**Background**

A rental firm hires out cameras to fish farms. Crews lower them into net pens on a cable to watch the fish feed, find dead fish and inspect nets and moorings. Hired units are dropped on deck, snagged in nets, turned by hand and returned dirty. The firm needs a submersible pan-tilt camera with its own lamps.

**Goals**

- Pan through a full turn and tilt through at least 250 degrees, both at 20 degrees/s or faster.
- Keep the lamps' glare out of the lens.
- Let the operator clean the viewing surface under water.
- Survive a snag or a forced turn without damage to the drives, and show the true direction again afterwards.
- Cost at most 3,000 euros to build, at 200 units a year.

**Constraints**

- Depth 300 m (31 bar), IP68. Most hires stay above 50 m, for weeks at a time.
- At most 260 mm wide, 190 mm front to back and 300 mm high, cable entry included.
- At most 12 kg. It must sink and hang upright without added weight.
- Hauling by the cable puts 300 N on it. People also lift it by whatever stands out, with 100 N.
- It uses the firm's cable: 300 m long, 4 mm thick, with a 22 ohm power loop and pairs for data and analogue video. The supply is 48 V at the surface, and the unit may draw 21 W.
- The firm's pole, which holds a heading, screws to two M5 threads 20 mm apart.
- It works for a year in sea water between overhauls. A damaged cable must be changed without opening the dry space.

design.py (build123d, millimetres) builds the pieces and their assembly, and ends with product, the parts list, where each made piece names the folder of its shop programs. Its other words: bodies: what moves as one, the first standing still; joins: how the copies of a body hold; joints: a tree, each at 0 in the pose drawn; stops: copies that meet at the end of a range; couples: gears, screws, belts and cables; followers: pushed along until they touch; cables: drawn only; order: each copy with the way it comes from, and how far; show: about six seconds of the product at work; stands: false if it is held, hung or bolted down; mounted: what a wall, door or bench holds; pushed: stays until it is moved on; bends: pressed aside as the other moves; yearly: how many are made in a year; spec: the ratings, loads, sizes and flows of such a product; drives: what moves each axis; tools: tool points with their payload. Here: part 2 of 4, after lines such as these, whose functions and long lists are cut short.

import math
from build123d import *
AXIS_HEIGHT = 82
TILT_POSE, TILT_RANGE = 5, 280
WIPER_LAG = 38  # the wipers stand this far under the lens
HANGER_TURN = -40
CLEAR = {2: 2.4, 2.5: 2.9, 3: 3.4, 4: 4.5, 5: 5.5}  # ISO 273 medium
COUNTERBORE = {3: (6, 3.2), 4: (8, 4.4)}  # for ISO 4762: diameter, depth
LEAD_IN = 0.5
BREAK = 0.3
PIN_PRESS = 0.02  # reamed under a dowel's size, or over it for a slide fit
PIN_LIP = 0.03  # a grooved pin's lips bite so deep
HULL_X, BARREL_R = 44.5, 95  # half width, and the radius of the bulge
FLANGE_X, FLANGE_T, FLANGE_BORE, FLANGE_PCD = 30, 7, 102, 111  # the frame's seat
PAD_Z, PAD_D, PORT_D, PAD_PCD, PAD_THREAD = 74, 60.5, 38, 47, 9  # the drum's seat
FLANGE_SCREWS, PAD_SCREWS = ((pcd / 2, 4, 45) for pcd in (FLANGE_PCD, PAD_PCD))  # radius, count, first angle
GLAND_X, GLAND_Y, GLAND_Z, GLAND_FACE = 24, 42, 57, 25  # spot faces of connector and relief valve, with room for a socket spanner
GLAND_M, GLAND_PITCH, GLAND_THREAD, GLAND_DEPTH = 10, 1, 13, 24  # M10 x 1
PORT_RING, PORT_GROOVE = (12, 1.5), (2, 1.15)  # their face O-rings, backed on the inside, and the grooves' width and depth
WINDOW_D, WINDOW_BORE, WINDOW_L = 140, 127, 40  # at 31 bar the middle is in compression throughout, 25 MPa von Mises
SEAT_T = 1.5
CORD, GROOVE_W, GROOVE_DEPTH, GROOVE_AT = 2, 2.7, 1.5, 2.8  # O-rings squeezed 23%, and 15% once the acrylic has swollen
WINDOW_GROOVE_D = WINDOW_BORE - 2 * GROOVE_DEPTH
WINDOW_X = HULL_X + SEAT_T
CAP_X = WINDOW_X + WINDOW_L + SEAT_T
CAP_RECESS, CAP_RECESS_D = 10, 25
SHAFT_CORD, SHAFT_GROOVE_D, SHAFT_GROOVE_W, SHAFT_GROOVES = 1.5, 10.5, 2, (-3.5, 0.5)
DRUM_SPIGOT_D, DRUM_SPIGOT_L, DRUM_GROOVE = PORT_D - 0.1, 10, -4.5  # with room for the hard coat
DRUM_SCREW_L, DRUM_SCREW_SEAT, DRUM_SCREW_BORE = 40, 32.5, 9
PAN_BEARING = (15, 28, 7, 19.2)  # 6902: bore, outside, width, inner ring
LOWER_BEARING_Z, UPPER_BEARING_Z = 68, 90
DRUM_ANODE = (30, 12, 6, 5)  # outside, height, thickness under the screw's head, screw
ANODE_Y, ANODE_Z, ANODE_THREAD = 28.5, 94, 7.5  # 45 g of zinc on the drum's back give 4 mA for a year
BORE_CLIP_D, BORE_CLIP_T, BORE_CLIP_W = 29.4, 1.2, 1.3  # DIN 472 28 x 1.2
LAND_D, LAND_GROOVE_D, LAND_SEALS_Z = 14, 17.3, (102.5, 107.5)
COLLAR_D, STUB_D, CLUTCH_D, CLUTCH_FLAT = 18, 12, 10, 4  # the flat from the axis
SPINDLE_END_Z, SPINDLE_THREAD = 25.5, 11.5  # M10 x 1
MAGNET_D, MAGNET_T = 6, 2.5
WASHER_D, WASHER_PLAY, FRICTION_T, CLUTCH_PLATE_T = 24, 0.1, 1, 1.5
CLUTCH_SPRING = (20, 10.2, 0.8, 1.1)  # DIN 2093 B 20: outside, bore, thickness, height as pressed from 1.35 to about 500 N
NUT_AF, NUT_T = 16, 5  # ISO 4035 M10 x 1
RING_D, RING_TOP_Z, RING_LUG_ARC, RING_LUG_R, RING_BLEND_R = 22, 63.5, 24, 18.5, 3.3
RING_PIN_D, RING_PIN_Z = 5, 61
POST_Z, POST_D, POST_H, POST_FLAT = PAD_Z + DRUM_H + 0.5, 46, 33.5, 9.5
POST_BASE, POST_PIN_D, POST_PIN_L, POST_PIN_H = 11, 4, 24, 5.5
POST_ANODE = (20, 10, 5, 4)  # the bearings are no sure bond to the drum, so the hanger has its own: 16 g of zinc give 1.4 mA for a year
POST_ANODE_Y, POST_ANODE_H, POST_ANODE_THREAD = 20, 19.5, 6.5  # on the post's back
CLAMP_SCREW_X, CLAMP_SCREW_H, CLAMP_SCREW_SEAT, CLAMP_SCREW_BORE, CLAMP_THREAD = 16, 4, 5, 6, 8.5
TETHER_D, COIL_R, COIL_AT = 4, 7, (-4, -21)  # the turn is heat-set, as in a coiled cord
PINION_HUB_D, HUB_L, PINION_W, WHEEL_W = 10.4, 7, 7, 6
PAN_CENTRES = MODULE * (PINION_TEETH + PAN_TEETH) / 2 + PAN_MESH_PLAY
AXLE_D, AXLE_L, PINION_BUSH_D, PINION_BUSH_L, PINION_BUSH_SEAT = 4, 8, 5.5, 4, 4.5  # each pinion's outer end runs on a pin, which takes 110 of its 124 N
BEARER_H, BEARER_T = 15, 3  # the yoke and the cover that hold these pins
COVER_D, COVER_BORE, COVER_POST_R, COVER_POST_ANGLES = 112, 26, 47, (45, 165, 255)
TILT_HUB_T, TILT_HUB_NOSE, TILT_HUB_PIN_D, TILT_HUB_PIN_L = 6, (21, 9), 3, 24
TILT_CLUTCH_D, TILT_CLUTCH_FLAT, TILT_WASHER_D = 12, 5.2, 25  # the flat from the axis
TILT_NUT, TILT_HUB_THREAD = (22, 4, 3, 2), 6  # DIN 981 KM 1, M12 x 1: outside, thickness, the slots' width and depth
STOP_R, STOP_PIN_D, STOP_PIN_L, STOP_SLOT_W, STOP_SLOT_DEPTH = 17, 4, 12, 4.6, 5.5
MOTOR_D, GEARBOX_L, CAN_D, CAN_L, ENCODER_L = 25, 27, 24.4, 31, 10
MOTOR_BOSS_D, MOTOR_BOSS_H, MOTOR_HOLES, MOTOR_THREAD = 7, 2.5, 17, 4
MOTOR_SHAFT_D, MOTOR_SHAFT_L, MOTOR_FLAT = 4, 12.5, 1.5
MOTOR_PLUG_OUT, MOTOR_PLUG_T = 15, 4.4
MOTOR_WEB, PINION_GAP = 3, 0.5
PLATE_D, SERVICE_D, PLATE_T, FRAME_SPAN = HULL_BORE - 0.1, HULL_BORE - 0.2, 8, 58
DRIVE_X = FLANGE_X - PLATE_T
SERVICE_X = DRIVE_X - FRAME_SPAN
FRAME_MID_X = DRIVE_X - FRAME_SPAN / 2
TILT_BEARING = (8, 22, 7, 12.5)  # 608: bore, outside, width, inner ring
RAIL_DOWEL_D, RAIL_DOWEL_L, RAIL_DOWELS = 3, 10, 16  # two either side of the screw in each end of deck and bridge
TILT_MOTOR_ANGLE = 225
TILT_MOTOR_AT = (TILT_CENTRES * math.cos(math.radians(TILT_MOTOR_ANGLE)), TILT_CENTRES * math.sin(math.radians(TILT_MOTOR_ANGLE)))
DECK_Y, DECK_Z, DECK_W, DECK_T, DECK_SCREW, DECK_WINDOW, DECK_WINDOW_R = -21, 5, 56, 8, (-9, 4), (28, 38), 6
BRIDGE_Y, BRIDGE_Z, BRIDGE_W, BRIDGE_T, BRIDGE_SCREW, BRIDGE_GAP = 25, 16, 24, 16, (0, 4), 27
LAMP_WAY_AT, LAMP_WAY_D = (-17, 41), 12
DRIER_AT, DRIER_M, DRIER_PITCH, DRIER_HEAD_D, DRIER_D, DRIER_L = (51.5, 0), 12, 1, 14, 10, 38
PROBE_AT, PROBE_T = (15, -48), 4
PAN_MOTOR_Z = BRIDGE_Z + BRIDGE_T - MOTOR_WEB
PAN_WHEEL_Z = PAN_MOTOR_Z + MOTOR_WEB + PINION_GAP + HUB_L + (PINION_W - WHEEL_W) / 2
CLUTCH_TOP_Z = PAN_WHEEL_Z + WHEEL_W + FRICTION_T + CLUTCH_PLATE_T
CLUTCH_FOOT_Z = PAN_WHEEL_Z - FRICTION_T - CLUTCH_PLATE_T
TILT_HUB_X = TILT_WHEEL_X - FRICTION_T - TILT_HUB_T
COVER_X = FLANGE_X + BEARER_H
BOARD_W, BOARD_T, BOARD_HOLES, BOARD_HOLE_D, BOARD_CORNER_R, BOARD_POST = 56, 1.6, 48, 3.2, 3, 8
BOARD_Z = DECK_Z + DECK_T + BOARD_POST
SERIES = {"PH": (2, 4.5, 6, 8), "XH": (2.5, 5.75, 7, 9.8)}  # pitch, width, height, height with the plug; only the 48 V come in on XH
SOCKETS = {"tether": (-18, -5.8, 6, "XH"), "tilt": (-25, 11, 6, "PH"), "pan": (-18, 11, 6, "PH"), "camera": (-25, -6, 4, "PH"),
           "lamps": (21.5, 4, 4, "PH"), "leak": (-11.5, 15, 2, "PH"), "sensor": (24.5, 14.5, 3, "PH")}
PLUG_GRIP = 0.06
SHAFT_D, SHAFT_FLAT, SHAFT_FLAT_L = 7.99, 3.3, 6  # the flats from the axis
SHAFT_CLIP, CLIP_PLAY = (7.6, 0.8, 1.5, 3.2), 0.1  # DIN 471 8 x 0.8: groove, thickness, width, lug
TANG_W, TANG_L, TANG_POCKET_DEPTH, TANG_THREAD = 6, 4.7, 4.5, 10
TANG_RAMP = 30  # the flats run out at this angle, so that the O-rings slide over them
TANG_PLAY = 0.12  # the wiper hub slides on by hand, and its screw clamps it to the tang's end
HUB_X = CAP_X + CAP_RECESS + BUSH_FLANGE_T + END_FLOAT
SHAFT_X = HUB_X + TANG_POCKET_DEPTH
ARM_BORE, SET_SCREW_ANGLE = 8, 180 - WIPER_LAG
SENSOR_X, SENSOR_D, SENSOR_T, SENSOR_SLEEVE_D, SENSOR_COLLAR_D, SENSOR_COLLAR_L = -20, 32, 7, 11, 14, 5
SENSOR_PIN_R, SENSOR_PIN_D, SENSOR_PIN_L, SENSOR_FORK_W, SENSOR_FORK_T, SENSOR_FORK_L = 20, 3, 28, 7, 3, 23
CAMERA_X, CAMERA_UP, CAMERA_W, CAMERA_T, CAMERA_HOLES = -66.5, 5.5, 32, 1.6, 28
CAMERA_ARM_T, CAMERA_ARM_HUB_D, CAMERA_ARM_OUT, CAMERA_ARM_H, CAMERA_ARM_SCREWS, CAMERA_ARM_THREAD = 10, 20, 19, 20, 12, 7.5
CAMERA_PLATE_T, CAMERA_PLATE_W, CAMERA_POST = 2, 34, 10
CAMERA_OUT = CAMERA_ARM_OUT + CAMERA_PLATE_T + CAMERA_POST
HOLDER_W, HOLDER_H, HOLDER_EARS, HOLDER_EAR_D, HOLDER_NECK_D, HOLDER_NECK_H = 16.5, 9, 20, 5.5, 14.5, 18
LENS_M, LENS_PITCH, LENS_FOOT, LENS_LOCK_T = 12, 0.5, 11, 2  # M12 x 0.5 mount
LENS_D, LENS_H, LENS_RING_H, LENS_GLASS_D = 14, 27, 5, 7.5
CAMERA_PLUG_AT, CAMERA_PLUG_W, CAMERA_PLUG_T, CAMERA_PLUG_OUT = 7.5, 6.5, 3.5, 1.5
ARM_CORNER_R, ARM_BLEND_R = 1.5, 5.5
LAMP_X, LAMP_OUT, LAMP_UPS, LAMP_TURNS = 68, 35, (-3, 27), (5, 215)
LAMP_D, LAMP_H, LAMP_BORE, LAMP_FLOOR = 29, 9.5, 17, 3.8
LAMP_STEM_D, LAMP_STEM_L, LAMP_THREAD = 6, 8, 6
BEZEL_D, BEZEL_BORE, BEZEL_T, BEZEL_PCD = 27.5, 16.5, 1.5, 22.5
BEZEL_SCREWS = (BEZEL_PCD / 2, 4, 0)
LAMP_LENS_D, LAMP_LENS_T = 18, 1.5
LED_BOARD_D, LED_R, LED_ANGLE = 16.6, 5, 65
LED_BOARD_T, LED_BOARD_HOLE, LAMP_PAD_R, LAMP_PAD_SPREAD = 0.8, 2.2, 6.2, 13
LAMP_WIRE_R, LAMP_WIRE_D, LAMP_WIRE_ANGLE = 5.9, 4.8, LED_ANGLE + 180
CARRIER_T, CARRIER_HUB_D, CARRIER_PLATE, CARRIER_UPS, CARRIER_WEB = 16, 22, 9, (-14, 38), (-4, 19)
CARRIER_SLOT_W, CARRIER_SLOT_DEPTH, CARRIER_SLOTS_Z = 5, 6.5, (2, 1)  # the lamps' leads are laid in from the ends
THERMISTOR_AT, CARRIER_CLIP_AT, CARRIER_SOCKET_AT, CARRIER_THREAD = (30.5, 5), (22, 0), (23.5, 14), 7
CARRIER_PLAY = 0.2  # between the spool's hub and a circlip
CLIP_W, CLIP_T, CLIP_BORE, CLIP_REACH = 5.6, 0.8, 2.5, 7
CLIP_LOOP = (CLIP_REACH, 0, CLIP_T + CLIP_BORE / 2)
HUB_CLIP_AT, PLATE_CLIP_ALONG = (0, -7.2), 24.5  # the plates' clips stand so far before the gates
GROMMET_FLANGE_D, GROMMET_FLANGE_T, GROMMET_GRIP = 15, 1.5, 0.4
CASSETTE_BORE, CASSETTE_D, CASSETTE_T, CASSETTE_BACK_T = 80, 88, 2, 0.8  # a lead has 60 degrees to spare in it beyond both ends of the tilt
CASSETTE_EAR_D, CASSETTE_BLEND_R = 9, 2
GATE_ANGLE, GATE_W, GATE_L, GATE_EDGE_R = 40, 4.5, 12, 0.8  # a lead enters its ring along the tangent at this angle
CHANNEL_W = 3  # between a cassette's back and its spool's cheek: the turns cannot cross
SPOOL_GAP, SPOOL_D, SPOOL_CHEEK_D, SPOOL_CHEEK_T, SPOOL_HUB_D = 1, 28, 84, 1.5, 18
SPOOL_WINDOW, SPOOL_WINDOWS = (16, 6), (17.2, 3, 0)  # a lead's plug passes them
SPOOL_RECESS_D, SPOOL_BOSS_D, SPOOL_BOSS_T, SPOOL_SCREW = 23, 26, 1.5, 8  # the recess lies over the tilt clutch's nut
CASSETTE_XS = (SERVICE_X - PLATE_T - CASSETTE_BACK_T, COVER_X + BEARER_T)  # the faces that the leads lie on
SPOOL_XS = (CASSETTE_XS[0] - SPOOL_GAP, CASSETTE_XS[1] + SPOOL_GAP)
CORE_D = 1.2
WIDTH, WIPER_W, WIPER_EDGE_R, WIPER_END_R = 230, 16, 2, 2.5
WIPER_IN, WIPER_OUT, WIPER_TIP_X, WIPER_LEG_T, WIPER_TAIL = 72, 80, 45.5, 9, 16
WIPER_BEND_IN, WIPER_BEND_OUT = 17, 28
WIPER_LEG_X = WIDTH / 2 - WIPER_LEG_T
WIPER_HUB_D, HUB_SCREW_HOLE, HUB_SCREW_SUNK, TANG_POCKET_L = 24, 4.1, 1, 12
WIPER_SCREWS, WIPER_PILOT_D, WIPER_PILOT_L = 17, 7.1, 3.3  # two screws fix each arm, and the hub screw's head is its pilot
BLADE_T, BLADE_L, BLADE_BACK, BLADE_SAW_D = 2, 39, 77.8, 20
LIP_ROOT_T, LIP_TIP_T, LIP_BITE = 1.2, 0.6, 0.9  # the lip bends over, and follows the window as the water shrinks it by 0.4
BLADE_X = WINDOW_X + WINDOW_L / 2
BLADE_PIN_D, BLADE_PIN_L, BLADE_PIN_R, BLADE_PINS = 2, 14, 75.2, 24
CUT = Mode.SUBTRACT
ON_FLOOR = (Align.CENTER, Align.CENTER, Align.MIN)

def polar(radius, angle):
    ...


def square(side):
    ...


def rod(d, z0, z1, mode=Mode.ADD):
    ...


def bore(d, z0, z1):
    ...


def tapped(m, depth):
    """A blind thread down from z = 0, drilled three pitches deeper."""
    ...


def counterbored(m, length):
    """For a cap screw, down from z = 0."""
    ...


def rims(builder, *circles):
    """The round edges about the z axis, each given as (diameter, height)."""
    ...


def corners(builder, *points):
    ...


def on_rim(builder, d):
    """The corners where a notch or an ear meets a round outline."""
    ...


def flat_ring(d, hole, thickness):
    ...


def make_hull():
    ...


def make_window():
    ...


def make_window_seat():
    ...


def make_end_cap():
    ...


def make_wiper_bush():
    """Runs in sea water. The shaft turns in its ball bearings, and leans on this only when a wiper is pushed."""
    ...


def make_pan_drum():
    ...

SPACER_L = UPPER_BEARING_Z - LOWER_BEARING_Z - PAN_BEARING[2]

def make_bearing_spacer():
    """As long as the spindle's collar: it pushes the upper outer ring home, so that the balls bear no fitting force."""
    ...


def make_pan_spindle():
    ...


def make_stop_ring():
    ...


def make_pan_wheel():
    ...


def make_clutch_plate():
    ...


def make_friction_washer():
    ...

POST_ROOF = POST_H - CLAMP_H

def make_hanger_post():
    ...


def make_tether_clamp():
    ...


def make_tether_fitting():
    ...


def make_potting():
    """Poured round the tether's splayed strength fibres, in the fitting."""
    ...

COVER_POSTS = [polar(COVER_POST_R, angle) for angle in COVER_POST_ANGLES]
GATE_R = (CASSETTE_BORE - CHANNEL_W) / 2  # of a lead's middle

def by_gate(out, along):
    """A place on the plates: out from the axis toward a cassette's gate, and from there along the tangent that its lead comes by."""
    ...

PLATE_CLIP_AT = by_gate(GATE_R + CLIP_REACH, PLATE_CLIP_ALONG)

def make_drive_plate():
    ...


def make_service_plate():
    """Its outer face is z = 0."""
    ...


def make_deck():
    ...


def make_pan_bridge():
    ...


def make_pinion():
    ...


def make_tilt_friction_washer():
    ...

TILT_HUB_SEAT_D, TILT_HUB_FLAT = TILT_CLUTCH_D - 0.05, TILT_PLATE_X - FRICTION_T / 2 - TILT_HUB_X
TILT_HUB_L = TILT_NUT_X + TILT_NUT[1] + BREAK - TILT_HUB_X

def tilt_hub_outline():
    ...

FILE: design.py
def make_tilt_hub():
    """Pinned to the shaft; its nose carries the stop pin, so the stops hold whether the clutch slips or not."""
    with BuildPart() as hub:
        extrude(tilt_hub_outline(), amount=TILT_HUB_T)
        rod(TILT_HUB_SEAT_D, TILT_HUB_T, TILT_HUB_L)
        bore(ARM_BORE, 0, TILT_HUB_L)
        chamfer(rims(hub, (ARM_BORE, 0), (TILT_HUB_SEAT_D, TILT_HUB_L)), BREAK)
        with Locations((0, -TILT_CLUTCH_FLAT, TILT_HUB_FLAT)):  # the flat that drives the clutch plate
            Box(TILT_CLUTCH_D, 1, TILT_HUB_L, align=(Align.CENTER, Align.MAX, Align.MIN), mode=CUT)
        with Locations((STOP_R, 0)):
            bore(STOP_PIN_D - PIN_PRESS, 0, TILT_HUB_T)
        with Locations(Plane.XZ), Locations((0, TILT_HUB_T / 2)):
            bore(TILT_HUB_PIN_D, -TILT_WASHER_D, TILT_WASHER_D)
    return hub.part


def cassette_outline(clip=False):
    """The disc with three ears that ring and back share; the back has a fourth, under its lead's clip."""
    with BuildSketch() as outline:
        Circle(CASSETTE_D / 2)
        with Locations(*COVER_POSTS):
            Circle(CASSETTE_EAR_D / 2)
        if clip:
            with Locations(by_gate(GATE_R, PLATE_CLIP_ALONG)):
                SlotCenterToCenter(2 * CLIP_REACH, CASSETTE_EAR_D, rotation=GATE_ANGLE)
        fillet(on_rim(outline, CASSETTE_D), CASSETTE_BLEND_R)
        with Locations(*COVER_POSTS):
            Circle(CLEAR[3] / 2, mode=CUT)
    return outline.sketch


def make_cassette_ring():
    """The wall that a lead unwinds against; the spool's cheek laps over it."""
    wall, lip, far = CASSETTE_BORE / 2, CASSETTE_BORE / 2 - GATE_W, CASSETTE_D / 2
    with BuildPart() as ring:
        with BuildSketch() as outline:
            add(cassette_outline())
            Circle(wall, mode=CUT)
            Polygon(*(by_gate(*p) for p in ((lip, 0), (wall, 0), (wall, GATE_L), (far, GATE_L), (far, far), (lip, far))), align=None, mode=CUT)
            ends = [(wall, GATE_L), (math.sqrt(far**2 - GATE_L**2), GATE_L), *((lip, math.sqrt(r**2 - lip**2)) for r in (wall, far))]
            fillet(corners(outline, *(by_gate(*p) for p in ends)), GATE_EDGE_R)
        extrude(amount=CASSETTE_T)
    return ring.part


def make_cassette_back():
    """Closes the service plate's windows behind the camera lead."""
    with BuildPart() as back:
        extrude(cassette_outline(clip=True), amount=CASSETTE_BACK_T)
        bore(COVER_BORE, 0, CASSETTE_BACK_T)
        with Locations(PLATE_CLIP_AT):
            bore(CLEAR[3], 0, CASSETTE_BACK_T)
    return back.part


SPOOL_W = CHANNEL_W - SPOOL_GAP
SPOOL_BACK = SPOOL_W + SPOOL_CHEEK_T
SPOOL_RECESS = TILT_HUB_X + TILT_HUB_L - SPOOL_XS[1]  # its floor lies against the tilt hub's end on the right, and against a circlip on the left
SPOOL_L = LAMP_X - CARRIER_T / 2 - CARRIER_PLAY - SPOOL_XS[1]


def make_lead_spool():
    """A lead winds on its drum like a clock spring; its cheek is the cassette's lid."""
    with BuildPart() as spool:
        rod(SPOOL_D, 0, SPOOL_W)
        rod(SPOOL_CHEEK_D, SPOOL_W, SPOOL_BACK)
        rod(SPOOL_BOSS_D, SPOOL_BACK, SPOOL_BACK + SPOOL_BOSS_T)
        rod(SPOOL_HUB_D, 0, SPOOL_L)
        bore(ARM_BORE, 0, SPOOL_L)
        bore(SPOOL_RECESS_D, 0, SPOOL_RECESS)
        chamfer(rims(spool, (ARM_BORE, SPOOL_RECESS), (SPOOL_HUB_D, SPOOL_L)), LEAD_IN)
        with BuildSketch(Plane.XY.offset(SPOOL_W)):
            with PolarLocations(*SPOOL_WINDOWS):
                SlotOverall(*SPOOL_WINDOW, rotation=90)
        extrude(amount=SPOOL_CHEEK_T, mode=CUT)
        with Locations(Plane.YZ), Locations((0, SPOOL_SCREW)):
            bore(3, 0, SPOOL_HUB_D)
    return spool.part


SPOOL_FLATS = (SPOOL_XS[0] - SPOOL_SCREW, SPOOL_XS[1] + SPOOL_SCREW)
SHAFT_FLATS, SHAFT_PIN_X = (CAMERA_X, LAMP_X, *SPOOL_FLATS), TILT_HUB_X + TILT_HUB_T / 2
SHAFT_CLIP_W = SHAFT_CLIP[1] + CLIP_PLAY
SENSOR_SCREW_X = SENSOR_X - SENSOR_COLLAR_L / 2
# Each circlip's left face: outside both bearings, under the left spool, and outside the lamp carrier
CIRCLIP_XS = (SERVICE_X - PLATE_T - SHAFT_CLIP[1], FLANGE_X, SPOOL_XS[0] - SPOOL_RECESS, LAMP_X + CARRIER_T / 2)
SHAFT_CLIPS = [x - CLIP_PLAY if x < 0 else x for x in CIRCLIP_XS]  # each groove's left wall
TANG_X = SHAFT_X - TANG_L


def make_tilt_shaft():
    run, rise = polar(TANG_L, TANG_RAMP)
    with BuildPart() as shaft:
        with BuildSketch() as section:
            Rectangle(2 * SHAFT_X, SHAFT_D / 2, align=(Align.CENTER, Align.MIN))
            chamfer(section.vertices().group_by(Axis.Y)[-1], LEAD_IN)
            with Locations(*((x, SHAFT_CLIP[0] / 2) for x in SHAFT_CLIPS)):
                Rectangle(SHAFT_CLIP_W, 1, align=Align.MIN, mode=CUT)
        revolve(axis=Axis.X)
        with Locations(*((x, SHAFT_FLAT, 0) for x in SHAFT_FLATS)):
            Box(SHAFT_FLAT_L, 1, SHAFT_D, align=(Align.CENTER, Align.MIN, Align.CENTER), mode=CUT)
        with Locations((SENSOR_SCREW_X, 0, -SHAFT_FLAT)):
            Box(SHAFT_FLAT_L, SHAFT_D, 1, align=(Align.CENTER, Align.CENTER, Align.MAX), mode=CUT)
        with Locations((SHAFT_PIN_X, 0)):
            bore(TILT_HUB_PIN_D, -SHAFT_D, SHAFT_D)
        with Locations(*(Plane((side * SHAFT_X, 0, 0), z_dir=(side, 0, 0)) for side in (-1, 1))):
            tapped(4, TANG_THREAD)
        with BuildSketch():  # the wipers' tangs
            Polygon((TANG_X, TANG_W / 2), (SHAFT_X, TANG_W / 2), (SHAFT_X, TANG_W / 2 + rise), (TANG_X - run, TANG_W / 2 + rise), align=None)
            mirror(about=Plane.XZ)
            mirror(about=Plane.YZ)
        extrude(amount=SHAFT_D, both=True, mode=CUT)
    return shaft.part


def make_control_board():
    with BuildPart() as board:
        with BuildSketch():
            RectangleRounded(BOARD_W, BOARD_W, BOARD_CORNER_R)
            with Locations(*square(BOARD_HOLES)):
                Circle(BOARD_HOLE_D / 2, mode=CUT)
        extrude(amount=BOARD_T)
    return board.part


# ---------------------------------------------------------------- camera and lamps


def arm_outline(hub_d, points, outside):
    """A round hub and the web that it carries: the corners listed in outside are convex, the others blend."""
    with BuildSketch() as outline:
        Circle(hub_d / 2)
        Polygon(*points, align=None)
        convex = [points[k] for k in outside]
        blends = [v for v in outline.vertices() if v not in corners(outline, *convex) and v.X > -hub_d / 4]
        fillet(blends, ARM_BLEND_R)
        fillet(corners(outline, *convex), ARM_CORNER_R)
    return outline.sketch


def camera_arm_outline():
    low, high = CAMERA_UP - CAMERA_ARM_H / 2, CAMERA_UP + CAMERA_ARM_H / 2
    return arm_outline(CAMERA_ARM_HUB_D, [(0, low), (CAMERA_ARM_OUT, low), (CAMERA_ARM_OUT, high), (CAMERA_ARM_OUT / 2, high), (0, CAMERA_UP)], (1, 2, 3))


def set_screw_plane():
    return Plane((0, 0, 0), x_dir=(0, 0, 1), z_dir=(*polar(1, SET_SCREW_ANGLE), 0))


def make_camera_arm():
    with BuildPart() as arm:
        extrude(camera_arm_outline(), amount=CAMERA_ARM_T / 2, both=True)
        bore(ARM_BORE, -CAMERA_ARM_T / 2, CAMERA_ARM_T / 2)
        chamfer(rims(arm, (ARM_BORE, -CAMERA_ARM_T / 2)), LEAD_IN)
        with Locations(set_screw_plane()):
            bore(4, 0, CAMERA_ARM_HUB_D)
        with Locations(Plane.YZ.offset(CAMERA_ARM_OUT)), Locations((CAMERA_UP, 0)), GridLocations(CAMERA_ARM_SCREWS, 0, 2, 1):
            tapped(3, CAMERA_ARM_THREAD)
        with Locations(HUB_CLIP_AT):
            bore(3, -CAMERA_ARM_T / 2, CAMERA_ARM_T / 2)
    return arm.part


CAMERA_PLATE_R = (CAMERA_PLATE_W - CAMERA_HOLES) / 2


def make_camera_plate():
    with BuildPart() as plate:
        with BuildSketch():
            RectangleRounded(CAMERA_PLATE_W, CAMERA_PLATE_W, CAMERA_PLATE_R)
            with Locations(*square(CAMERA_HOLES)):
                Circle(CLEAR[2] / 2, mode=CUT)
            with GridLocations(0, CAMERA_ARM_SCREWS, 1, 2):
                Circle(CLEAR[3] / 2, mode=CUT)
        extrude(amount=CAMERA_PLATE_T)
    return plate.part


def carrier_outline():
    back, (low, high), (under, over) = LAMP_OUT - CARRIER_PLATE, CARRIER_UPS, CARRIER_WEB
    web = [(0, under), (back, under), (back, low), (LAMP_OUT, low), (LAMP_OUT, high), (back, high), (back, over), (0, -under)]
    return arm_outline(CARRIER_HUB_D, web, (2, 3, 4, 5))


LAMP_SOCKET_L, LAMP_SET_OUT = LAMP_STEM_L + 1.5, LAMP_OUT - CARRIER_PLATE / 2
CARRIER_SLOTS = [(LAMP_SET_OUT, end + side * CARRIER_SLOT_DEPTH / 2, z) for end, side, z in zip(CARRIER_UPS, (1, -1), CARRIER_SLOTS_Z)]
CARRIER_HOLES = [THERMISTOR_AT, CARRIER_CLIP_AT, CARRIER_SOCKET_AT]


def make_lamp_carrier():
    with BuildPart() as carrier:
        extrude(carrier_outline(), amount=CARRIER_T / 2, both=True)
        bore(ARM_BORE, -CARRIER_T / 2, CARRIER_T / 2)
        chamfer(rims(carrier, (ARM_BORE, CARRIER_T / 2)), LEAD_IN)
        with Locations(set_screw_plane()):
            bore(4, 0, CARRIER_HUB_D)
        with Locations(Plane.YZ.offset(LAMP_OUT)):
            with Locations(*((up, 0) for up in LAMP_UPS)):
                CounterSinkHole(LAMP_STEM_D / 2, LAMP_STEM_D / 2 + LEAD_IN, LAMP_SOCKET_L, counter_sink_angle=90)
        with Locations(*CARRIER_SLOTS):
            Box(CARRIER_PLATE + 2, CARRIER_SLOT_DEPTH, CARRIER_SLOT_W, mode=CUT)
        with Locations(*((LAMP_SET_OUT, up) for up in LAMP_UPS)):
            bore(3, 0, CARRIER_T / 2)
        with Locations(*((*at, CARRIER_T / 2) for at in CARRIER_HOLES)):
            tapped(3, CARRIER_THREAD)
    return carrier.part


LAMP_SEAT_D, LAMP_STEM_FIT = LAMP_LENS_D + 0.2, LAMP_STEM_D - 0.03


def make_lamp_body():
    with BuildPart() as body:
        rod(LAMP_D, 0, LAMP_H)
        rod(LAMP_STEM_FIT, -LAMP_STEM_L, 0)
        chamfer(rims(body, (LAMP_D, 0), (LAMP_D, LAMP_H), (LAMP_STEM_FIT, -LAMP_STEM_L)), LEAD_IN)
        bore(LAMP_BORE, LAMP_FLOOR, LAMP_H)
        bore(LAMP_SEAT_D, LAMP_H - LAMP_LENS_T, LAMP_H)
        with Locations((0, 0, LAMP_FLOOR)):
            tapped(2, LAMP_THREAD)
        with PolarLocations(*BEZEL_SCREWS):
            bore(2.5, 0, LAMP_H)
        with Locations(polar(LAMP_WIRE_R, LAMP_WIRE_ANGLE)):
            bore(LAMP_WIRE_D, 0, LAMP_FLOOR)
    return body.part


BEZEL_HOLE = 2.7


def make_bezel():
    with BuildPart() as bezel:
        with BuildSketch():
            Circle(BEZEL_D / 2)
            Circle(BEZEL_BORE / 2, mode=CUT)
            with PolarLocations(*BEZEL_SCREWS):
                Circle(BEZEL_HOLE / 2, mode=CUT)
        extrude(amount=BEZEL_T)
    return bezel.part


def make_lamp_lens():
    with BuildPart() as lens:
        rod(LAMP_LENS_D, 0, LAMP_LENS_T)
    return lens.part


LAMP_PADS = [polar(LAMP_PAD_R, LAMP_WIRE_ANGLE + side * LAMP_PAD_SPREAD) for side in (1, -1)]  # anode, cathode


def make_lamp_board():
    return flat_ring(LED_BOARD_D, LED_BOARD_HOLE, LED_BOARD_T)


# ---------------------------------------------------------------- wipers

WIPER_HUB_T, TANG_POCKET_W = WIPER_LEG_X - HUB_X, TANG_W + TANG_PLAY


def make_wiper_hub():
    """Has a screw of its own, so that it keeps the cap on while the wiper is off."""
    with BuildPart() as hub:
        rod(WIPER_HUB_D, 0, WIPER_HUB_T)
        chamfer(hub.edges().filter_by(GeomType.CIRCLE), LEAD_IN)
        bore(HUB_SCREW_HOLE, 0, WIPER_HUB_T)
        bore(COUNTERBORE[4][0], WIPER_HUB_T - HUB_SCREW_SUNK, WIPER_HUB_T)
        with BuildSketch():
            SlotOverall(TANG_POCKET_L, TANG_POCKET_W)
        extrude(amount=TANG_POCKET_DEPTH, mode=CUT)
        with GridLocations(0, WIPER_SCREWS, 1, 2):
            bore(4, 0, WIPER_HUB_T)
    return hub.part


def wiper_outline():
    """x from the leg's inner face, -y out from the tilt axis."""
    tip = WIPER_TIP_X - WIPER_LEG_X
    ends = [(tip, -WIPER_IN), (tip, -WIPER_OUT), (WIPER_LEG_T, WIPER_TAIL), (0, WIPER_TAIL)]
    with BuildSketch() as outline:
        Polygon(*ends[:2], (WIPER_LEG_T, -WIPER_OUT), *ends[2:], (0, -WIPER_IN), align=None)
        fillet(corners(outline, (WIPER_LEG_T, -WIPER_OUT)), WIPER_BEND_OUT)
        fillet(corners(outline, (0, -WIPER_IN)), WIPER_BEND_IN)
        fillet(corners(outline, *ends), WIPER_END_R)
    return outline.sketch


BLADE_PIN_PLACES = [(BLADE_X - WIPER_LEG_X + side * BLADE_PINS / 2, -BLADE_PIN_R) for side in (-1, 1)]
BLADE_SLOT = [(x - WIPER_LEG_X, BLADE_SAW_D / 2 - BLADE_BACK) for x in (WIPER_TIP_X - BLADE_SAW_D, BLADE_X + BLADE_L / 2)]  # the saw's path


def make_wiper_arm():
    with BuildPart() as arm:
        extrude(wiper_outline(), amount=WIPER_W / 2, both=True)
        fillet(arm.edges().filter_by(Plane.XY), WIPER_EDGE_R)
        with BuildSketch():
            start, end = (Vector(p) for p in BLADE_SLOT)
            SlotCenterPoint((start + end) / 2, end, BLADE_SAW_D)
        extrude(amount=BLADE_T / 2, both=True, mode=CUT)
        with Locations(*BLADE_PIN_PLACES):
            bore(BLADE_PIN_D, -WIPER_W / 2, WIPER_W / 2)
        with Locations(Plane.YZ):
            bore(WIPER_PILOT_D, 0, WIPER_PILOT_L)
        with Locations(Plane.YZ.offset(WIPER_LEG_T)), GridLocations(WIPER_SCREWS, 0, 2, 1):
            counterbored(4, WIPER_LEG_T)
    return arm.part


# The blade's section, from its back to the lip's tip
BLADE_FLANK = [(BLADE_BACK - r, t / 2) for r, t in ((BLADE_BACK, BLADE_T), (WIPER_IN + 1, BLADE_T), (WIPER_IN, LIP_ROOT_T), (WINDOW_D / 2 - LIP_BITE, LIP_TIP_T))]
BLADE_SECTION = [*((y, -z) for y, z in BLADE_FLANK), *BLADE_FLANK[::-1]]
BLADE_HOLES = [(side * BLADE_PINS / 2, BLADE_BACK - BLADE_PIN_R) for side in (-1, 1)]


def make_wiper_blade():
    with BuildPart() as blade:
        with BuildSketch(Plane.YZ):
            Polygon(*BLADE_SECTION, align=None)
        extrude(amount=BLADE_L / 2, both=True)
        with Locations(*BLADE_HOLES):
            bore(BLADE_PIN_D, -BLADE_T, BLADE_T)
    return blade.part


# ---------------------------------------------------------------- bought parts


def make_pan_head(m, length):
    """ISO 7045."""
    d, k = {2: (4, 1.6), 2.5: (5, 2.1), 3: (5.6, 2.4)}[m]
    with BuildPart() as screw:
        rod(d, 0, k)
        fillet(rims(screw, (d, k)), 0.55 * k)
        rod(m, -length, 0)
        for turn in (0, 90):  # the cross recess
            with BuildSketch(Plane.XZ.rotated((0, 0, turn))):
                Polygon((-0.28 * d, k), (-0.08 * d, 0.3 * k), (0.08 * d, 0.3 * k), (0.28 * d, k), align=None)
            extrude(amount=0.06 * d, both=True, mode=CUT)
    return screw.part


def make_cap_screw(m, length):
    """ISO 4762."""
    d, key = {3: (5.5, 2.5), 4: (7, 3), 5: (8.5, 4)}[m]
    with BuildPart() as screw:
        rod(d, 0, m)
        rod(m, -length, 0)
        chamfer(rims(screw, (d, m), (m, -length)), m / 10)
        with BuildSketch(Plane.XY.offset(m)):
            RegularPolygon(key / 2, 6, major_radius=False)
        extrude(amount=-0.55 * m, mode=CUT)
    return screw.part


def make_set_screw(m, length):
    """ISO 4026."""
    with BuildPart() as screw:
        rod(m, -length, 0)
        chamfer(rims(screw, (m, -length)), 0.12 * m)
        with BuildSketch():
            RegularPolygon(m / 4, 6, major_radius=False)
        extrude(amount=-m / 2, mode=CUT)
    return screw.part


def make_dowel(d, length):
    with BuildPart() as dowel:
        rod(d, 0, length)
        chamfer(dowel.edges().filter_by(GeomType.CIRCLE), d / 10)
    return dowel.part


def make_grooved_pin(d, length):
    """ISO 8740, with the lips of its three grooves as they stand once it is driven."""
    with BuildPart() as pin:
        add(make_dowel(d, length))
        with BuildSketch(Plane.XY.offset(d / 4)):
            Circle(d / 2 + PIN_LIP)
            with PolarLocations(d / 2, 3):
                Rectangle(d / 2, d / 3, mode=Mode.INTERSECT)
        extrude(amount=length - d / 2)
    return pin.part


def make_thin_nut():
    with BuildPart() as nut:
        with BuildSketch():
            RegularPolygon(NUT_AF / 2, 6, major_radius=False)
            Circle(CLUTCH_D / 2, mode=CUT)
        extrude(amount=NUT_T)
    return nut.part


def make_slotted_nut():
    d, thickness, width, depth = TILT_NUT
    with BuildPart() as nut:
        with BuildSketch():
            Circle(d / 2)
            Circle(TILT_CLUTCH_D / 2, mode=CUT)
            with PolarLocations(d / 2, 4):
                Rectangle(2 * depth, width, mode=CUT)
        extrude(amount=thickness)
    return nut.part


def make_standoff(m, af, length, stud=0):
    with BuildPart() as standoff:
        with BuildSketch():
            RegularPolygon(af / 2, 6, major_radius=False)
        extrude(amount=length)
        bore(m, length - stud if stud else 0, length)
        if stud:
            rod(m, -stud, 0)
    return standoff.part


def make_o_ring(inside, cord):
    with BuildPart() as ring:
        Torus((inside + cord) / 2, cord / 2)
    return ring.part

def make_inner_ring(size):
    hole, _, width, d = size
    with BuildPart() as ring:
        rod(d, 0, width)
        bore(hole, 0, width)
        chamfer(rims(ring, (hole, 0), (hole, width)), BREAK)
    return ring.part


def make_outer_ring(size):
    """With its balls and its shields, which lie a little under the faces."""
    _, d, width, inner = size
    with BuildPart() as ring:
        rod(d, 0, width)
        chamfer(ring.edges().filter_by(GeomType.CIRCLE), BREAK)
        bore(inner + 0.5, 0, width)
        bore(d - 3.5, 0, BREAK)
        bore(d - 3.5, width - BREAK, width)
    return ring.part


def make_shaft_circlip():
    groove, thickness, width, lug = SHAFT_CLIP
    inner, gap = groove / 2, 1.8
    with BuildPart() as clip:
        with BuildSketch():
            with Locations((0, 0.2 * width)):
                Circle(inner + 0.8 * width)
            Rectangle(gap + 4.8, inner + lug, align=(Align.CENTER, Align.MAX))
            Circle(inner + lug, mode=Mode.INTERSECT)
            Circle(inner, mode=CUT)
            Rectangle(gap, inner + lug, align=(Align.CENTER, Align.MAX), mode=CUT)
            with Locations((0, -inner - lug / 2)), GridLocations(4.2, 0, 2, 1):
                Circle(0.6, mode=CUT)
        extrude(amount=thickness)
    return clip.part


def make_bore_circlip():
    outer, width, lug, gap = BORE_CLIP_D / 2, 2.9, 4.8, 5.4
    with BuildPart() as clip:
        with BuildSketch():
            Circle(outer)
            with Locations((0, -0.2 * width)):
                Circle(outer - 0.8 * width, mode=CUT)
            with Locations((0, lug - outer)):
                Rectangle(gap + 8, lug, align=(Align.CENTER, Align.MAX))
            Circle(outer, mode=Mode.INTERSECT)
            Rectangle(gap, outer, align=(Align.CENTER, Align.MAX), mode=CUT)
            with Locations((-4.7, -11.6), (4.7, -11.6)):
                Circle(1, mode=CUT)
        extrude(amount=BORE_CLIP_T)
    return clip.part


def make_disc_spring(size):
    d, hole, thickness, height = size
    with BuildPart() as spring:
        with BuildSketch(Plane.XZ):
            Polygon((d / 2, 0), (d / 2, thickness), (hole / 2, height), (hole / 2, height - thickness), align=None)
        revolve(axis=Axis.Z)
    return spring.part


def make_pinion_bush():
    return flat_ring(PINION_BUSH_D, AXLE_D + 0.04, PINION_BUSH_L)


def make_anode(size):
    d, height, seat, m = size
    with BuildPart() as anode:
        rod(d, 0, height)
        fillet(rims(anode, (d, height)), height - seat)
        bore(CLEAR[m], 0, height)
        bore(2 * m, seat, height)
    return anode.part


def make_magnet():
    with BuildPart() as magnet:
        rod(MAGNET_D, 0, MAGNET_T)
        chamfer(magnet.edges().filter_by(GeomType.CIRCLE), 0.2)
    return magnet.part


def make_gear_motor():
    with BuildPart() as motor:
        rod(MOTOR_D, -GEARBOX_L, 0)
        rod(CAN_D, -GEARBOX_L - CAN_L, -GEARBOX_L)
        rod(MOTOR_BOSS_D, 0, MOTOR_BOSS_H)
        chamfer(rims(motor, (MOTOR_D, 0), (CAN_D, -GEARBOX_L - CAN_L)), LEAD_IN)
        bore(MOTOR_SHAFT_D + 0.06, -MOTOR_THREAD, MOTOR_BOSS_H)
        with GridLocations(MOTOR_HOLES, 0, 2, 1):
            bore(3, -MOTOR_THREAD, 0)
    return motor.part


MOTOR_PLUG_AT = (-MOTOR_PLUG_OUT, 0, -GEARBOX_L - CAN_L - MOTOR_PLUG_T / 2)


def make_motor_encoder():
    """The Hall encoder's cap, with the six-way plug of motor and encoder."""
    with BuildPart() as encoder:
        rod(CAN_D - 1, -GEARBOX_L - CAN_L - ENCODER_L, -GEARBOX_L - CAN_L)
        fillet(encoder.edges().group_by(Axis.Z)[0], 1)
        with Locations(MOTOR_PLUG_AT):
            Box(8, 14, MOTOR_PLUG_T, align=(Align.MIN, Align.CENTER, Align.CENTER))
    return encoder.part


def make_motor_shaft():
    with BuildPart() as shaft:
        rod(MOTOR_SHAFT_D, 0.1 - MOTOR_THREAD, MOTOR_SHAFT_L)
        chamfer(rims(shaft, (MOTOR_SHAFT_D, MOTOR_SHAFT_L)), BREAK)
        with Locations((MOTOR_FLAT, 0, MOTOR_BOSS_H + 1)):
            Box(1, MOTOR_SHAFT_D, MOTOR_SHAFT_L, align=(Align.MIN, Align.CENTER, Align.MIN), mode=CUT)
    return shaft.part


def make_camera_board():
    with BuildPart() as board:
        with BuildSketch():
            RectangleRounded(CAMERA_W, CAMERA_W, 0.5)
            with Locations(*square(CAMERA_HOLES)):
                Circle(1.1, mode=CUT)
            with Locations((-15, 4.5)), GridLocations(0, 1.3, 1, 6):  # plated holes for the menu's keys
                Circle(0.4, mode=CUT)
            with Locations((10.5, 15)), GridLocations(1.4, 0, 2, 1):
                Circle(0.4, mode=CUT)
            with Locations((0, -13)), GridLocations(1.8, 0, 2, 1):  # and for a microphone
                Circle(0.4, mode=CUT)
        extrude(amount=CAMERA_T)
        with Locations((0, 0, CAMERA_T)):  # chip resistors and capacitors
            with Locations((-14.3, -6)), GridLocations(0, 2, 1, 5):
                Box(2, 1.2, 0.8, align=ON_FLOOR)
            with Locations((-7.5, -13), (7.5, -13)), GridLocations(1.6, 2.4, 4, 2):
                Box(0.8, 1.6, 0.6, align=ON_FLOOR)
            with Locations((12, 7.5), (-12, 7.5)), GridLocations(2, 2.6, 2, 2):
                Box(1, 1.8, 0.7, align=ON_FLOOR)
        Box(12, 12, 1.5, align=(Align.CENTER, Align.CENTER, Align.MAX))  # the signal processor
    return board.part


def make_camera_capacitor():
    with BuildPart() as capacitor:
        Box(2.8, 3.5, 1.9, align=ON_FLOOR)
    return capacitor.part


def make_camera_connector():
    with BuildPart() as connector:
        Box(CAMERA_PLUG_W, 6, CAMERA_PLUG_T, align=(Align.CENTER, Align.MIN, Align.MAX))
    return connector.part


def make_lens_holder():
    with BuildPart() as holder:
        with BuildSketch():
            RectangleRounded(HOLDER_W, HOLDER_W, 0.8)
            SlotCenterToCenter(HOLDER_EARS, HOLDER_EAR_D)
            with GridLocations(HOLDER_EARS, 0, 2, 1):
                Circle(0.85, mode=CUT)
        extrude(amount=HOLDER_H)
        rod(HOLDER_NECK_D, HOLDER_H, HOLDER_NECK_H)
        bore(LENS_M, HOLDER_H, HOLDER_NECK_H)
    return holder.part


LENS_GLASS_H = LENS_H - 2.5


def make_lens_barrel():
    with BuildPart() as lens:
        rod(LENS_M, LENS_FOOT, LENS_H - LENS_RING_H)
        rod(LENS_D, LENS_H - LENS_RING_H, LENS_H)
        chamfer(rims(lens, (LENS_D, LENS_H)), LEAD_IN)
        bore(LENS_GLASS_D, LENS_GLASS_H, LENS_H)
        with Locations((0, 0, LENS_H)):
            Cone(LENS_GLASS_D / 2, LENS_D / 2 - 1.5, 1.5, align=(Align.CENTER, Align.CENTER, Align.MAX), mode=CUT)
    return lens.part


def make_lens_lock_ring():
    return flat_ring(LENS_D, LENS_M, LENS_LOCK_T)


def make_lens_glass():
    with BuildPart() as glass:
        with BuildSketch(Plane.XZ):
            with BuildLine():
                Polyline((0, 2), (0, 0), (LENS_GLASS_D / 2, 0), (LENS_GLASS_D / 2, 1))
                TangentArc((0, 2), (LENS_GLASS_D / 2, 1), tangent=(1, 0))
            make_face()
        revolve(axis=Axis.Z)
    return glass.part


def make_socket(ways, series):
    """JST, top entry, with the keyway in one long wall."""
    pitch, width, height, _ = SERIES[series]
    length = pitch * (ways + 1)
    with BuildPart() as socket:
        Box(width, length, height, align=ON_FLOOR)
        with Locations((0, 0, 1.5)):
            Box(width - 1, length - 1, height, align=ON_FLOOR, mode=CUT)
            Box(width, length - 4, height, align=(Align.MIN, Align.CENTER, Align.MIN), mode=CUT)
    return socket.part


def make_plug(ways, series):
    pitch, width, _, height = SERIES[series]
    length = pitch * (ways + 1)
    with BuildPart() as plug:
        with Locations((0, 0, 1.5)):
            Box(width - 1 + PLUG_GRIP, length - 1, height - 1.5, align=ON_FLOOR)
            Box(width / 2, length - 4.2, height - 1.5, align=(Align.MIN, Align.CENTER, Align.MIN))
        with Locations((0, 0, height - 1)):
            Box(width, length, 1, align=ON_FLOOR)
    return plug.part


SOCKET_LUG_T, SOCKET_LUG_W, SOCKET_LUG_AT = 1.5, 6, (-SERIES["PH"][1] / 2, -8.5, 3)


def make_lamp_socket():
    """A wire-to-wire socket that lies on its side, with a fixing lug."""
    with BuildPart() as socket:
        add(make_socket(4, "PH"))
        with BuildSketch(Plane(SOCKET_LUG_AT, x_dir=(0, 1, 0), z_dir=(1, 0, 0))):
            Circle(SOCKET_LUG_W / 2)
            Rectangle(4, SOCKET_LUG_W, align=(Align.MIN, Align.CENTER))
            Circle(CLEAR[3] / 2, mode=CUT)
        extrude(amount=SOCKET_LUG_T)
    return socket.part


PORT_STUD, PORT_FLANGE_D, PORT_FLANGE_T, PORT_HEX, PORT_HEAD = 10, 19, 3, 16, 7
CONNECTOR_M, CONNECTOR_H, SLEEVE_D, SLEEVE_ENDS, BOOT_H, VALVE_H = 12, 16, 16, (8, 22), 36, 15


def port_body():
    """Stud, hexagon and flange, with the face O-ring's groove."""
    with BuildPart() as body:
        rod(PORT_FLANGE_D, 0, PORT_FLANGE_T)
        bore(PORT_RING[0] + 2 * PORT_GROOVE[0], 0, PORT_GROOVE[1])
        rod(PORT_RING[0], 0, PORT_GROOVE[1])
        rod(GLAND_M, -PORT_STUD, 0)
        chamfer(rims(body, (GLAND_M, -PORT_STUD)), LEAD_IN)
        with BuildSketch(Plane.XY.offset(PORT_FLANGE_T)):
            RegularPolygon(PORT_HEX / 2, 6, major_radius=False)
        extrude(amount=PORT_HEAD - PORT_FLANGE_T)
    return body.part


def make_bulkhead_connector():
    with BuildPart() as connector:
        add(port_body())
        rod(CONNECTOR_M, PORT_HEAD, CONNECTOR_H)
        chamfer(rims(connector, (CONNECTOR_M, CONNECTOR_H)), LEAD_IN)
    return connector.part


def make_tether_plug():
    """Moulded on the tether, with its locking sleeve."""
    with BuildPart() as plug:
        rod(SLEEVE_D, *SLEEVE_ENDS)
        chamfer(plug.edges().filter_by(GeomType.CIRCLE), 1)
        with Locations((0, 0, SLEEVE_ENDS[1])):
            Cone(CONNECTOR_M / 2, TETHER_D / 2 + 1, BOOT_H - SLEEVE_ENDS[1], align=ON_FLOOR)
        bore(CONNECTOR_M, 0, CONNECTOR_H)
    return plug.part


def make_relief_valve():
    with BuildPart() as valve:
        add(port_body())
        rod(PORT_HEX - 2, PORT_HEAD, VALVE_H)
        chamfer(rims(valve, (PORT_HEX - 2, VALVE_H)), 1)
        bore(5, -PORT_STUD, 0)
        with Locations((0, 0, VALVE_H)), PolarLocations(4, 4):
            bore(2, 0, -2)
    return valve.part


def make_desiccator():
    with BuildPart() as drier:
        rod(DRIER_HEAD_D, 0, 3)
        rod(DRIER_M, -PLATE_T, 0)
        rod(DRIER_D, -DRIER_L, -PLATE_T)
        with BuildSketch(Plane.XY.offset(3)):
            RegularPolygon(3, 6, major_radius=False)
        extrude(amount=-4, mode=CUT)
    return drier.part


def make_tilt_sensor():
    """The case rides on its rotor; its fork springs onto a pin, without play."""
    with BuildPart() as case:
        with BuildSketch():
            Rectangle(SENSOR_FORK_L, SENSOR_FORK_W, align=(Align.MAX, Align.CENTER))
            with Locations((-SENSOR_FORK_L, 0)):
                SlotOverall(2 * SENSOR_FORK_L - SENSOR_D - 2, SENSOR_PIN_D - PLUG_GRIP, mode=CUT)
        extrude(amount=SENSOR_FORK_T)
        rod(SENSOR_D, 0, SENSOR_T)
        bore(SENSOR_SLEEVE_D + 0.1, 0, SENSOR_T)
        bore(SENSOR_COLLAR_D + 0.4, 0, 0.5)
    return case.part


def make_tilt_sensor_rotor():
    with BuildPart() as rotor:
        rod(SENSOR_COLLAR_D, -SENSOR_COLLAR_L, 0.4)
        rod(SENSOR_SLEEVE_D, 0, SENSOR_T)
        bore(ARM_BORE, -SENSOR_COLLAR_L, SENSOR_T)
        chamfer(rims(rotor, (ARM_BORE, SENSOR_T)), LEAD_IN)
        with Locations(Plane.YZ), Locations((0, -SENSOR_COLLAR_L / 2)):
            bore(3, 0, SENSOR_COLLAR_D)
    return rotor.part


PROBE_LEAD = (0, 6, PROBE_T / 2)


def make_leak_probe():
    with BuildPart() as probe:
        Box(8, 12, PROBE_T, align=ON_FLOOR)
        bore(CLEAR[3], 0, PROBE_T)
        with Locations((0, -6, PROBE_T / 2)), GridLocations(4, 0, 2, 1):  # its two electrodes
            Cylinder(0.6, 5, rotation=(90, 0, 0))
    return probe.part


LUG_T, LUG_L = 0.8, 12


def make_thermistor():
    with BuildPart() as lug:
        with BuildSketch():
            Circle(3)
            Rectangle(LUG_L, 3, align=(Align.MAX, Align.CENTER))
            Circle(1.6, mode=CUT)
        extrude(amount=LUG_T)
        with Locations((-LUG_L, 0, 0)):
            Box(7, 3, 2.5, align=(Align.MIN, Align.CENTER, Align.MIN))
    return lug.part


def make_cable_clip():
    """A P-clip; the lead runs along y."""
    with BuildPart() as clip:
        with BuildSketch():
            Circle(CLIP_W / 2)
            Rectangle(CLIP_REACH, CLIP_W, align=(Align.MIN, Align.CENTER))
            Circle(CLEAR[3] / 2, mode=CUT)
        extrude(amount=2 * CLIP_T)
        with Locations(Pos(*CLIP_LOOP) * Rot(90, 0, 0)):
            rod(CLIP_BORE + 2 * CLIP_T - 0.1, -CLIP_W / 2, CLIP_W / 2)
            bore(CLIP_BORE, -CLIP_W / 2, CLIP_W / 2)
    return clip.part


def make_grommet():
    """Split, so that the lead's plug need not pass it."""
    with BuildPart() as grommet:
        rod(LAMP_WAY_D + GROMMET_GRIP, 0, PLATE_T)
        rod(GROMMET_FLANGE_D, -GROMMET_FLANGE_T, 0)
        bore(CLIP_BORE, -GROMMET_FLANGE_T, PLATE_T)
    return grommet.part


def make_lamp_potting():
    """Seals the lamp's two leads in its floor, clear of the metal."""
    with BuildPart() as potting:
        with BuildSketch():
            with Locations(polar(LAMP_WIRE_R, LAMP_WIRE_ANGLE)):
                Circle(LAMP_WIRE_D / 2)
            with Locations(*LAMP_PADS):
                Circle(CORE_D / 2, mode=CUT)
        extrude(amount=LAMP_FLOOR)
    return potting.part


# ---------------------------------------------------------------- places


def up(z):
    return Pos(0, 0, z)


FLIP = Rot(180, 0, 0)
POD = up(AXIS_HEIGHT)
RIGHT = POD * Plane.YZ.location  # z runs out along the tilt axis
LEFT = POD * Rot(0, 0, 180) * Plane.YZ.location
SIDES = (LEFT, RIGHT)
HANGER = POD * Rot(0, 0, HANGER_TURN)
POST = HANGER * up(POST_Z)
CARRIAGE = POD * Rot(90 - TILT_POSE, 0, 0)  # x along the shaft, y up, z out along the line of sight
SHAFT = POD * Rot(WIPER_LAG - TILT_POSE, 0, 0)
WIPERS = (SHAFT * Rot(0, 180, 0), SHAFT)
CAMERA_ARM, CARRIER = (CARRIAGE * Pos(x, 0, 0) * Rot(0, -90, 0) for x in (CAMERA_X, LAMP_X))
CAMERA_PLATE = CARRIAGE * Pos(CAMERA_X, CAMERA_UP, CAMERA_ARM_OUT)
CAMERA = CARRIAGE * Pos(CAMERA_X, CAMERA_UP, CAMERA_OUT)
LAMPS = [CARRIAGE * Pos(LAMP_X, height, LAMP_OUT) * Rot(0, 0, turn) for height, turn in zip(LAMP_UPS, LAMP_TURNS)]
PAN_MOTOR = POD * Pos(0, PAN_CENTRES, PAN_MOTOR_Z)
TILT_MOTOR = RIGHT * Pos(*TILT_MOTOR_AT, FLANGE_X - MOTOR_WEB) * Rot(0, 0, 180)
MOTORS = (PAN_MOTOR, TILT_MOTOR)
ROTORS = (PAN_MOTOR * Rot(0, 0, 90), TILT_MOTOR * Rot(0, 0, TILT_MOTOR_ANGLE - 180))
ON_SHAFT = RIGHT * Rot(0, 0, WIPER_LAG - TILT_POSE)  # x toward the shaft's flats
SPOOLS = (ON_SHAFT * up(SPOOL_XS[0]) * FLIP, ON_SHAFT * up(SPOOL_XS[1]))
COVER = RIGHT * up(COVER_X)
CASSETTES = (RIGHT * up(CASSETTE_XS[0] - CASSETTE_T), RIGHT * up(CASSETTE_XS[1]))
SENSOR, SENSOR_ROTOR = RIGHT * up(SENSOR_X), ON_SHAFT * up(SENSOR_X) * Rot(0, 0, -90)
BOARD = POD * Pos(FRAME_MID_X, DECK_Y, BOARD_Z)
SOCKET = {name: BOARD * Pos(x, y, BOARD_T) for name, (x, y, *_) in SOCKETS.items()}
GLANDS = [POD * Pos(side * GLAND_X, GLAND_Y, GLAND_Z) for side in (-1, 1)]
PROBE = RIGHT * Pos(*PROBE_AT, SERVICE_X)
ANODE = POD * Pos(0, ANODE_Y, ANODE_Z) * Rot(-90, 0, 0)
HANGER_ANODE = POST * Pos(0, POST_ANODE_Y, POST_ANODE_H) * Rot(-90, 0, 0)
THERMISTOR = CARRIER * Pos(*THERMISTOR_AT, CARRIER_T / 2) * Rot(0, 0, -90)
LAMP_SOCKET = CARRIER * Plane((*CARRIER_SOCKET_AT, CARRIER_T / 2), x_dir=(0, 0, 1), z_dir=(0, -1, 0)).location * Pos(-Vector(SOCKET_LUG_AT))
CLIPS = (RIGHT * Pos(*PLATE_CLIP_AT, CASSETTE_XS[0]) * Rot(0, 0, GATE_ANGLE + 180) * FLIP,
         CAMERA_ARM * Pos(*HUB_CLIP_AT, -CAMERA_ARM_T / 2) * Rot(0, 0, -90) * FLIP,
         CARRIER * Pos(*CARRIER_CLIP_AT, CARRIER_T / 2) * Rot(0, 0, 180),
         RIGHT * Pos(*PLATE_CLIP_AT, CASSETTE_XS[1]) * Rot(0, 0, GATE_ANGLE + 180))
PAN_BEARINGS = [POD * up(z) for z in (LOWER_BEARING_Z, UPPER_BEARING_Z)]
TILT_BEARINGS = [RIGHT * up(x) for x in (SERVICE_X - PLATE_T, FLANGE_X - TILT_BEARING[2])]
RADIAL = Rot(0, 90, 0)  # a set screw that comes in from +x

if __name__ == "__main__":
    window, seat, cap = make_window(), make_window_seat(), make_end_cap()
    window_seal, shaft_seal, spindle_seal = make_o_ring(WINDOW_GROOVE_D, CORD), make_o_ring(ARM_BORE, SHAFT_CORD), make_o_ring(LAND_D, CORD)
    bush, circlip, nut = make_wiper_bush(), make_shaft_circlip(), make_thin_nut()
    clutch_plate, friction_washer = make_clutch_plate(), make_friction_washer()
    pan_inner, pan_outer, tilt_inner, tilt_outer = (make(size) for size in (PAN_BEARING, TILT_BEARING) for make in (make_inner_ring, make_outer_ring))
    motor, encoder, motor_shaft, pinion = make_gear_motor(), make_motor_encoder(), make_motor_shaft(), make_pinion()
    lamp_body, bezel, lamp_lens, lamp_board = make_lamp_body(), make_bezel(), make_lamp_lens(), make_lamp_board()
    wiper_hub, wiper_arm, wiper_blade = make_wiper_hub(), make_wiper_arm(), make_wiper_blade()
    tilt_washer, spool, pinion_bush, port_seal = make_tilt_friction_washer(), make_lead_spool(), make_pinion_bush(), make_o_ring(*PORT_RING)
    sockets, plugs = ({ways: make(ways, "PH") for ways in (2, 3, 4, 6)} for make in (make_socket, make_plug))
    board_post, camera_post, connector = make_standoff(3, 5.5, BOARD_POST, 6), make_standoff(2, 4, CAMERA_POST), make_camera_connector()
    cover_post, cover_screw, cassette_ring = make_standoff(3, 5.5, BEARER_H, 6), make_pan_head(3, 10), make_cassette_ring()
    m2, m2_5, m3, m3_long = make_pan_head(2, 6), make_pan_head(2.5, 6), make_pan_head(3, 6), make_pan_head(3, 8)
    drum_screw, flange_screw, clamp_screw = make_cap_screw(5, DRUM_SCREW_L), make_cap_screw(4, 14), make_cap_screw(3, 12)
    frame_screw, wiper_screw, yoke_screw = make_cap_screw(4, 12), make_cap_screw(4, 10), make_cap_screw(3, 20)
    pinion_screw, lamp_screw, shaft_screw = make_set_screw(3, 4), make_set_screw(3, 5), make_set_screw(4, 6)
    axle, rail_dowel, blade_pin = make_dowel(AXLE_D, AXLE_L), make_dowel(RAIL_DOWEL_D, RAIL_DOWEL_L), make_grooved_pin(BLADE_PIN_D, BLADE_PIN_L)
    clip, lamp_potting = make_cable_clip(), make_lamp_potting()
    groove, sunk = GROOVE_AT + GROOVE_W / 2, COUNTERBORE[4][1]

    assembly = Compound(children=[
        POST * make_hanger_post(),  # Hanger post-1
        POST * up(POST_ROOF) * make_tether_clamp(),  # Tether clamp-1
        *[POST * Pos(side * CLAMP_SCREW_X, -CLAMP_SCREW_SEAT, POST_ROOF + CLAMP_SCREW_H) * Rot(90, 0, 0) * clamp_screw for side in (-1, 1)],  # Clamp screw
        POST * up(POST_H) * make_tether_fitting(),  # Tether fitting-1
        POST * up(POST_H) * make_potting(),  # Tether potting-1
        POST * Pos(0, -POST_FLAT, POST_PIN_H) * Rot(-90, 0, 0) * make_grooved_pin(POST_PIN_D, POST_PIN_L),  # Hanger pin-1
        HANGER_ANODE * make_anode(POST_ANODE),  # Hanger anode-1
        HANGER_ANODE * up(POST_ANODE[2]) * make_cap_screw(4, 10),  # Hanger anode screw-1
        HANGER * up(SPINDLE_END_Z) * make_pan_spindle(),  # Pan spindle-1
        HANGER * up(SPINDLE_END_Z) * make_magnet(),  # Angle magnet-1
        HANGER * Pos(0, -RING_D / 2, RING_PIN_Z) * Rot(-90, 0, 0) * make_dowel(RING_PIN_D, RING_D),  # Ring pin-1
        HANGER * up(CLUTCH_TOP_Z) * make_stop_ring(),  # Stop ring-1
        *[place * pan_inner for place in PAN_BEARINGS],  # Pan bearing inner ring
        *[HANGER * up(z) * clutch_plate for z in (CLUTCH_TOP_Z - CLUTCH_PLATE_T, CLUTCH_FOOT_Z)],  # Clutch plate
        *[HANGER * up(z) * friction_washer for z in (PAN_WHEEL_Z + WHEEL_W, PAN_WHEEL_Z - FRICTION_T)],  # Friction washer
        POD * up(PAN_WHEEL_Z) * Rot(0, 0, 90) * make_pan_wheel(),  # Pan wheel-1
        HANGER * up(CLUTCH_FOOT_Z) * FLIP * make_disc_spring(CLUTCH_SPRING),  # Clutch spring-1
        *[HANGER * up(CLUTCH_FOOT_Z - CLUTCH_SPRING[3] - k * NUT_T) * nut for k in (1, 2)],  # Clutch nut

        POD * make_hull(),  # Hull-1
        *[side * up(WINDOW_X) * window for side in SIDES],  # Window
        *[side * up(x) * seat for side in SIDES for x in (HULL_X, CAP_X - SEAT_T)],  # Window seat
        *[side * up(x) * window_seal for side in SIDES for x in (HULL_X + groove, CAP_X - groove)],  # Window O-ring
        *[side * up(CAP_X) * cap for side in SIDES],  # End cap
        *[side * up(CAP_X + z) * shaft_seal for side in SIDES for z in SHAFT_GROOVES],  # Shaft O-ring
        *[side * up(CAP_X + CAP_RECESS) * bush for side in SIDES],  # Wiper bush
        POD * up(PAD_Z) * make_pan_drum(),  # Pan drum-1
        POD * up(PAD_Z + DRUM_GROOVE) * make_o_ring(PORT_D - 2 * GROOVE_DEPTH, CORD),  # Drum O-ring-1
        *[POD * up(z) * spindle_seal for z in LAND_SEALS_Z],  # Spindle O-ring
        *[place * pan_outer for place in PAN_BEARINGS],  # Pan bearing outer ring
        POD * up(UPPER_BEARING_Z - SPACER_L) * make_bearing_spacer(),  # Bearing spacer-1
        POD * up(LOWER_BEARING_Z - BORE_CLIP_T) * make_bore_circlip(),  # Bore circlip-1
        *[POD * up(PAD_Z + DRUM_SCREW_SEAT) * place * drum_screw for place in PolarLocations(*PAD_SCREWS)],  # Drum screw
        ANODE * make_anode(DRUM_ANODE),  # Anode-1
        ANODE * up(DRUM_ANODE[2]) * make_cap_screw(5, 12),  # Anode screw-1
        *[place * up(PORT_GROOVE[1] / 2) * port_seal for place in GLANDS],  # Port O-ring
        GLANDS[0] * make_bulkhead_connector(),  # Bulkhead connector-1
        GLANDS[0] * make_tether_plug(),  # Tether plug-1
        GLANDS[1] * make_relief_valve(),  # Relief valve-1

        RIGHT * up(DRIVE_X) * make_drive_plate(),  # Drive plate-1
        RIGHT * up(SERVICE_X - PLATE_T) * make_service_plate(),  # Service plate-1
        POD * Pos(FRAME_MID_X, DECK_Y, DECK_Z) * make_deck(),  # Deck-1
        POD * Pos(FRAME_MID_X, BRIDGE_Y, BRIDGE_Z) * make_pan_bridge(),  # Pan bridge-1
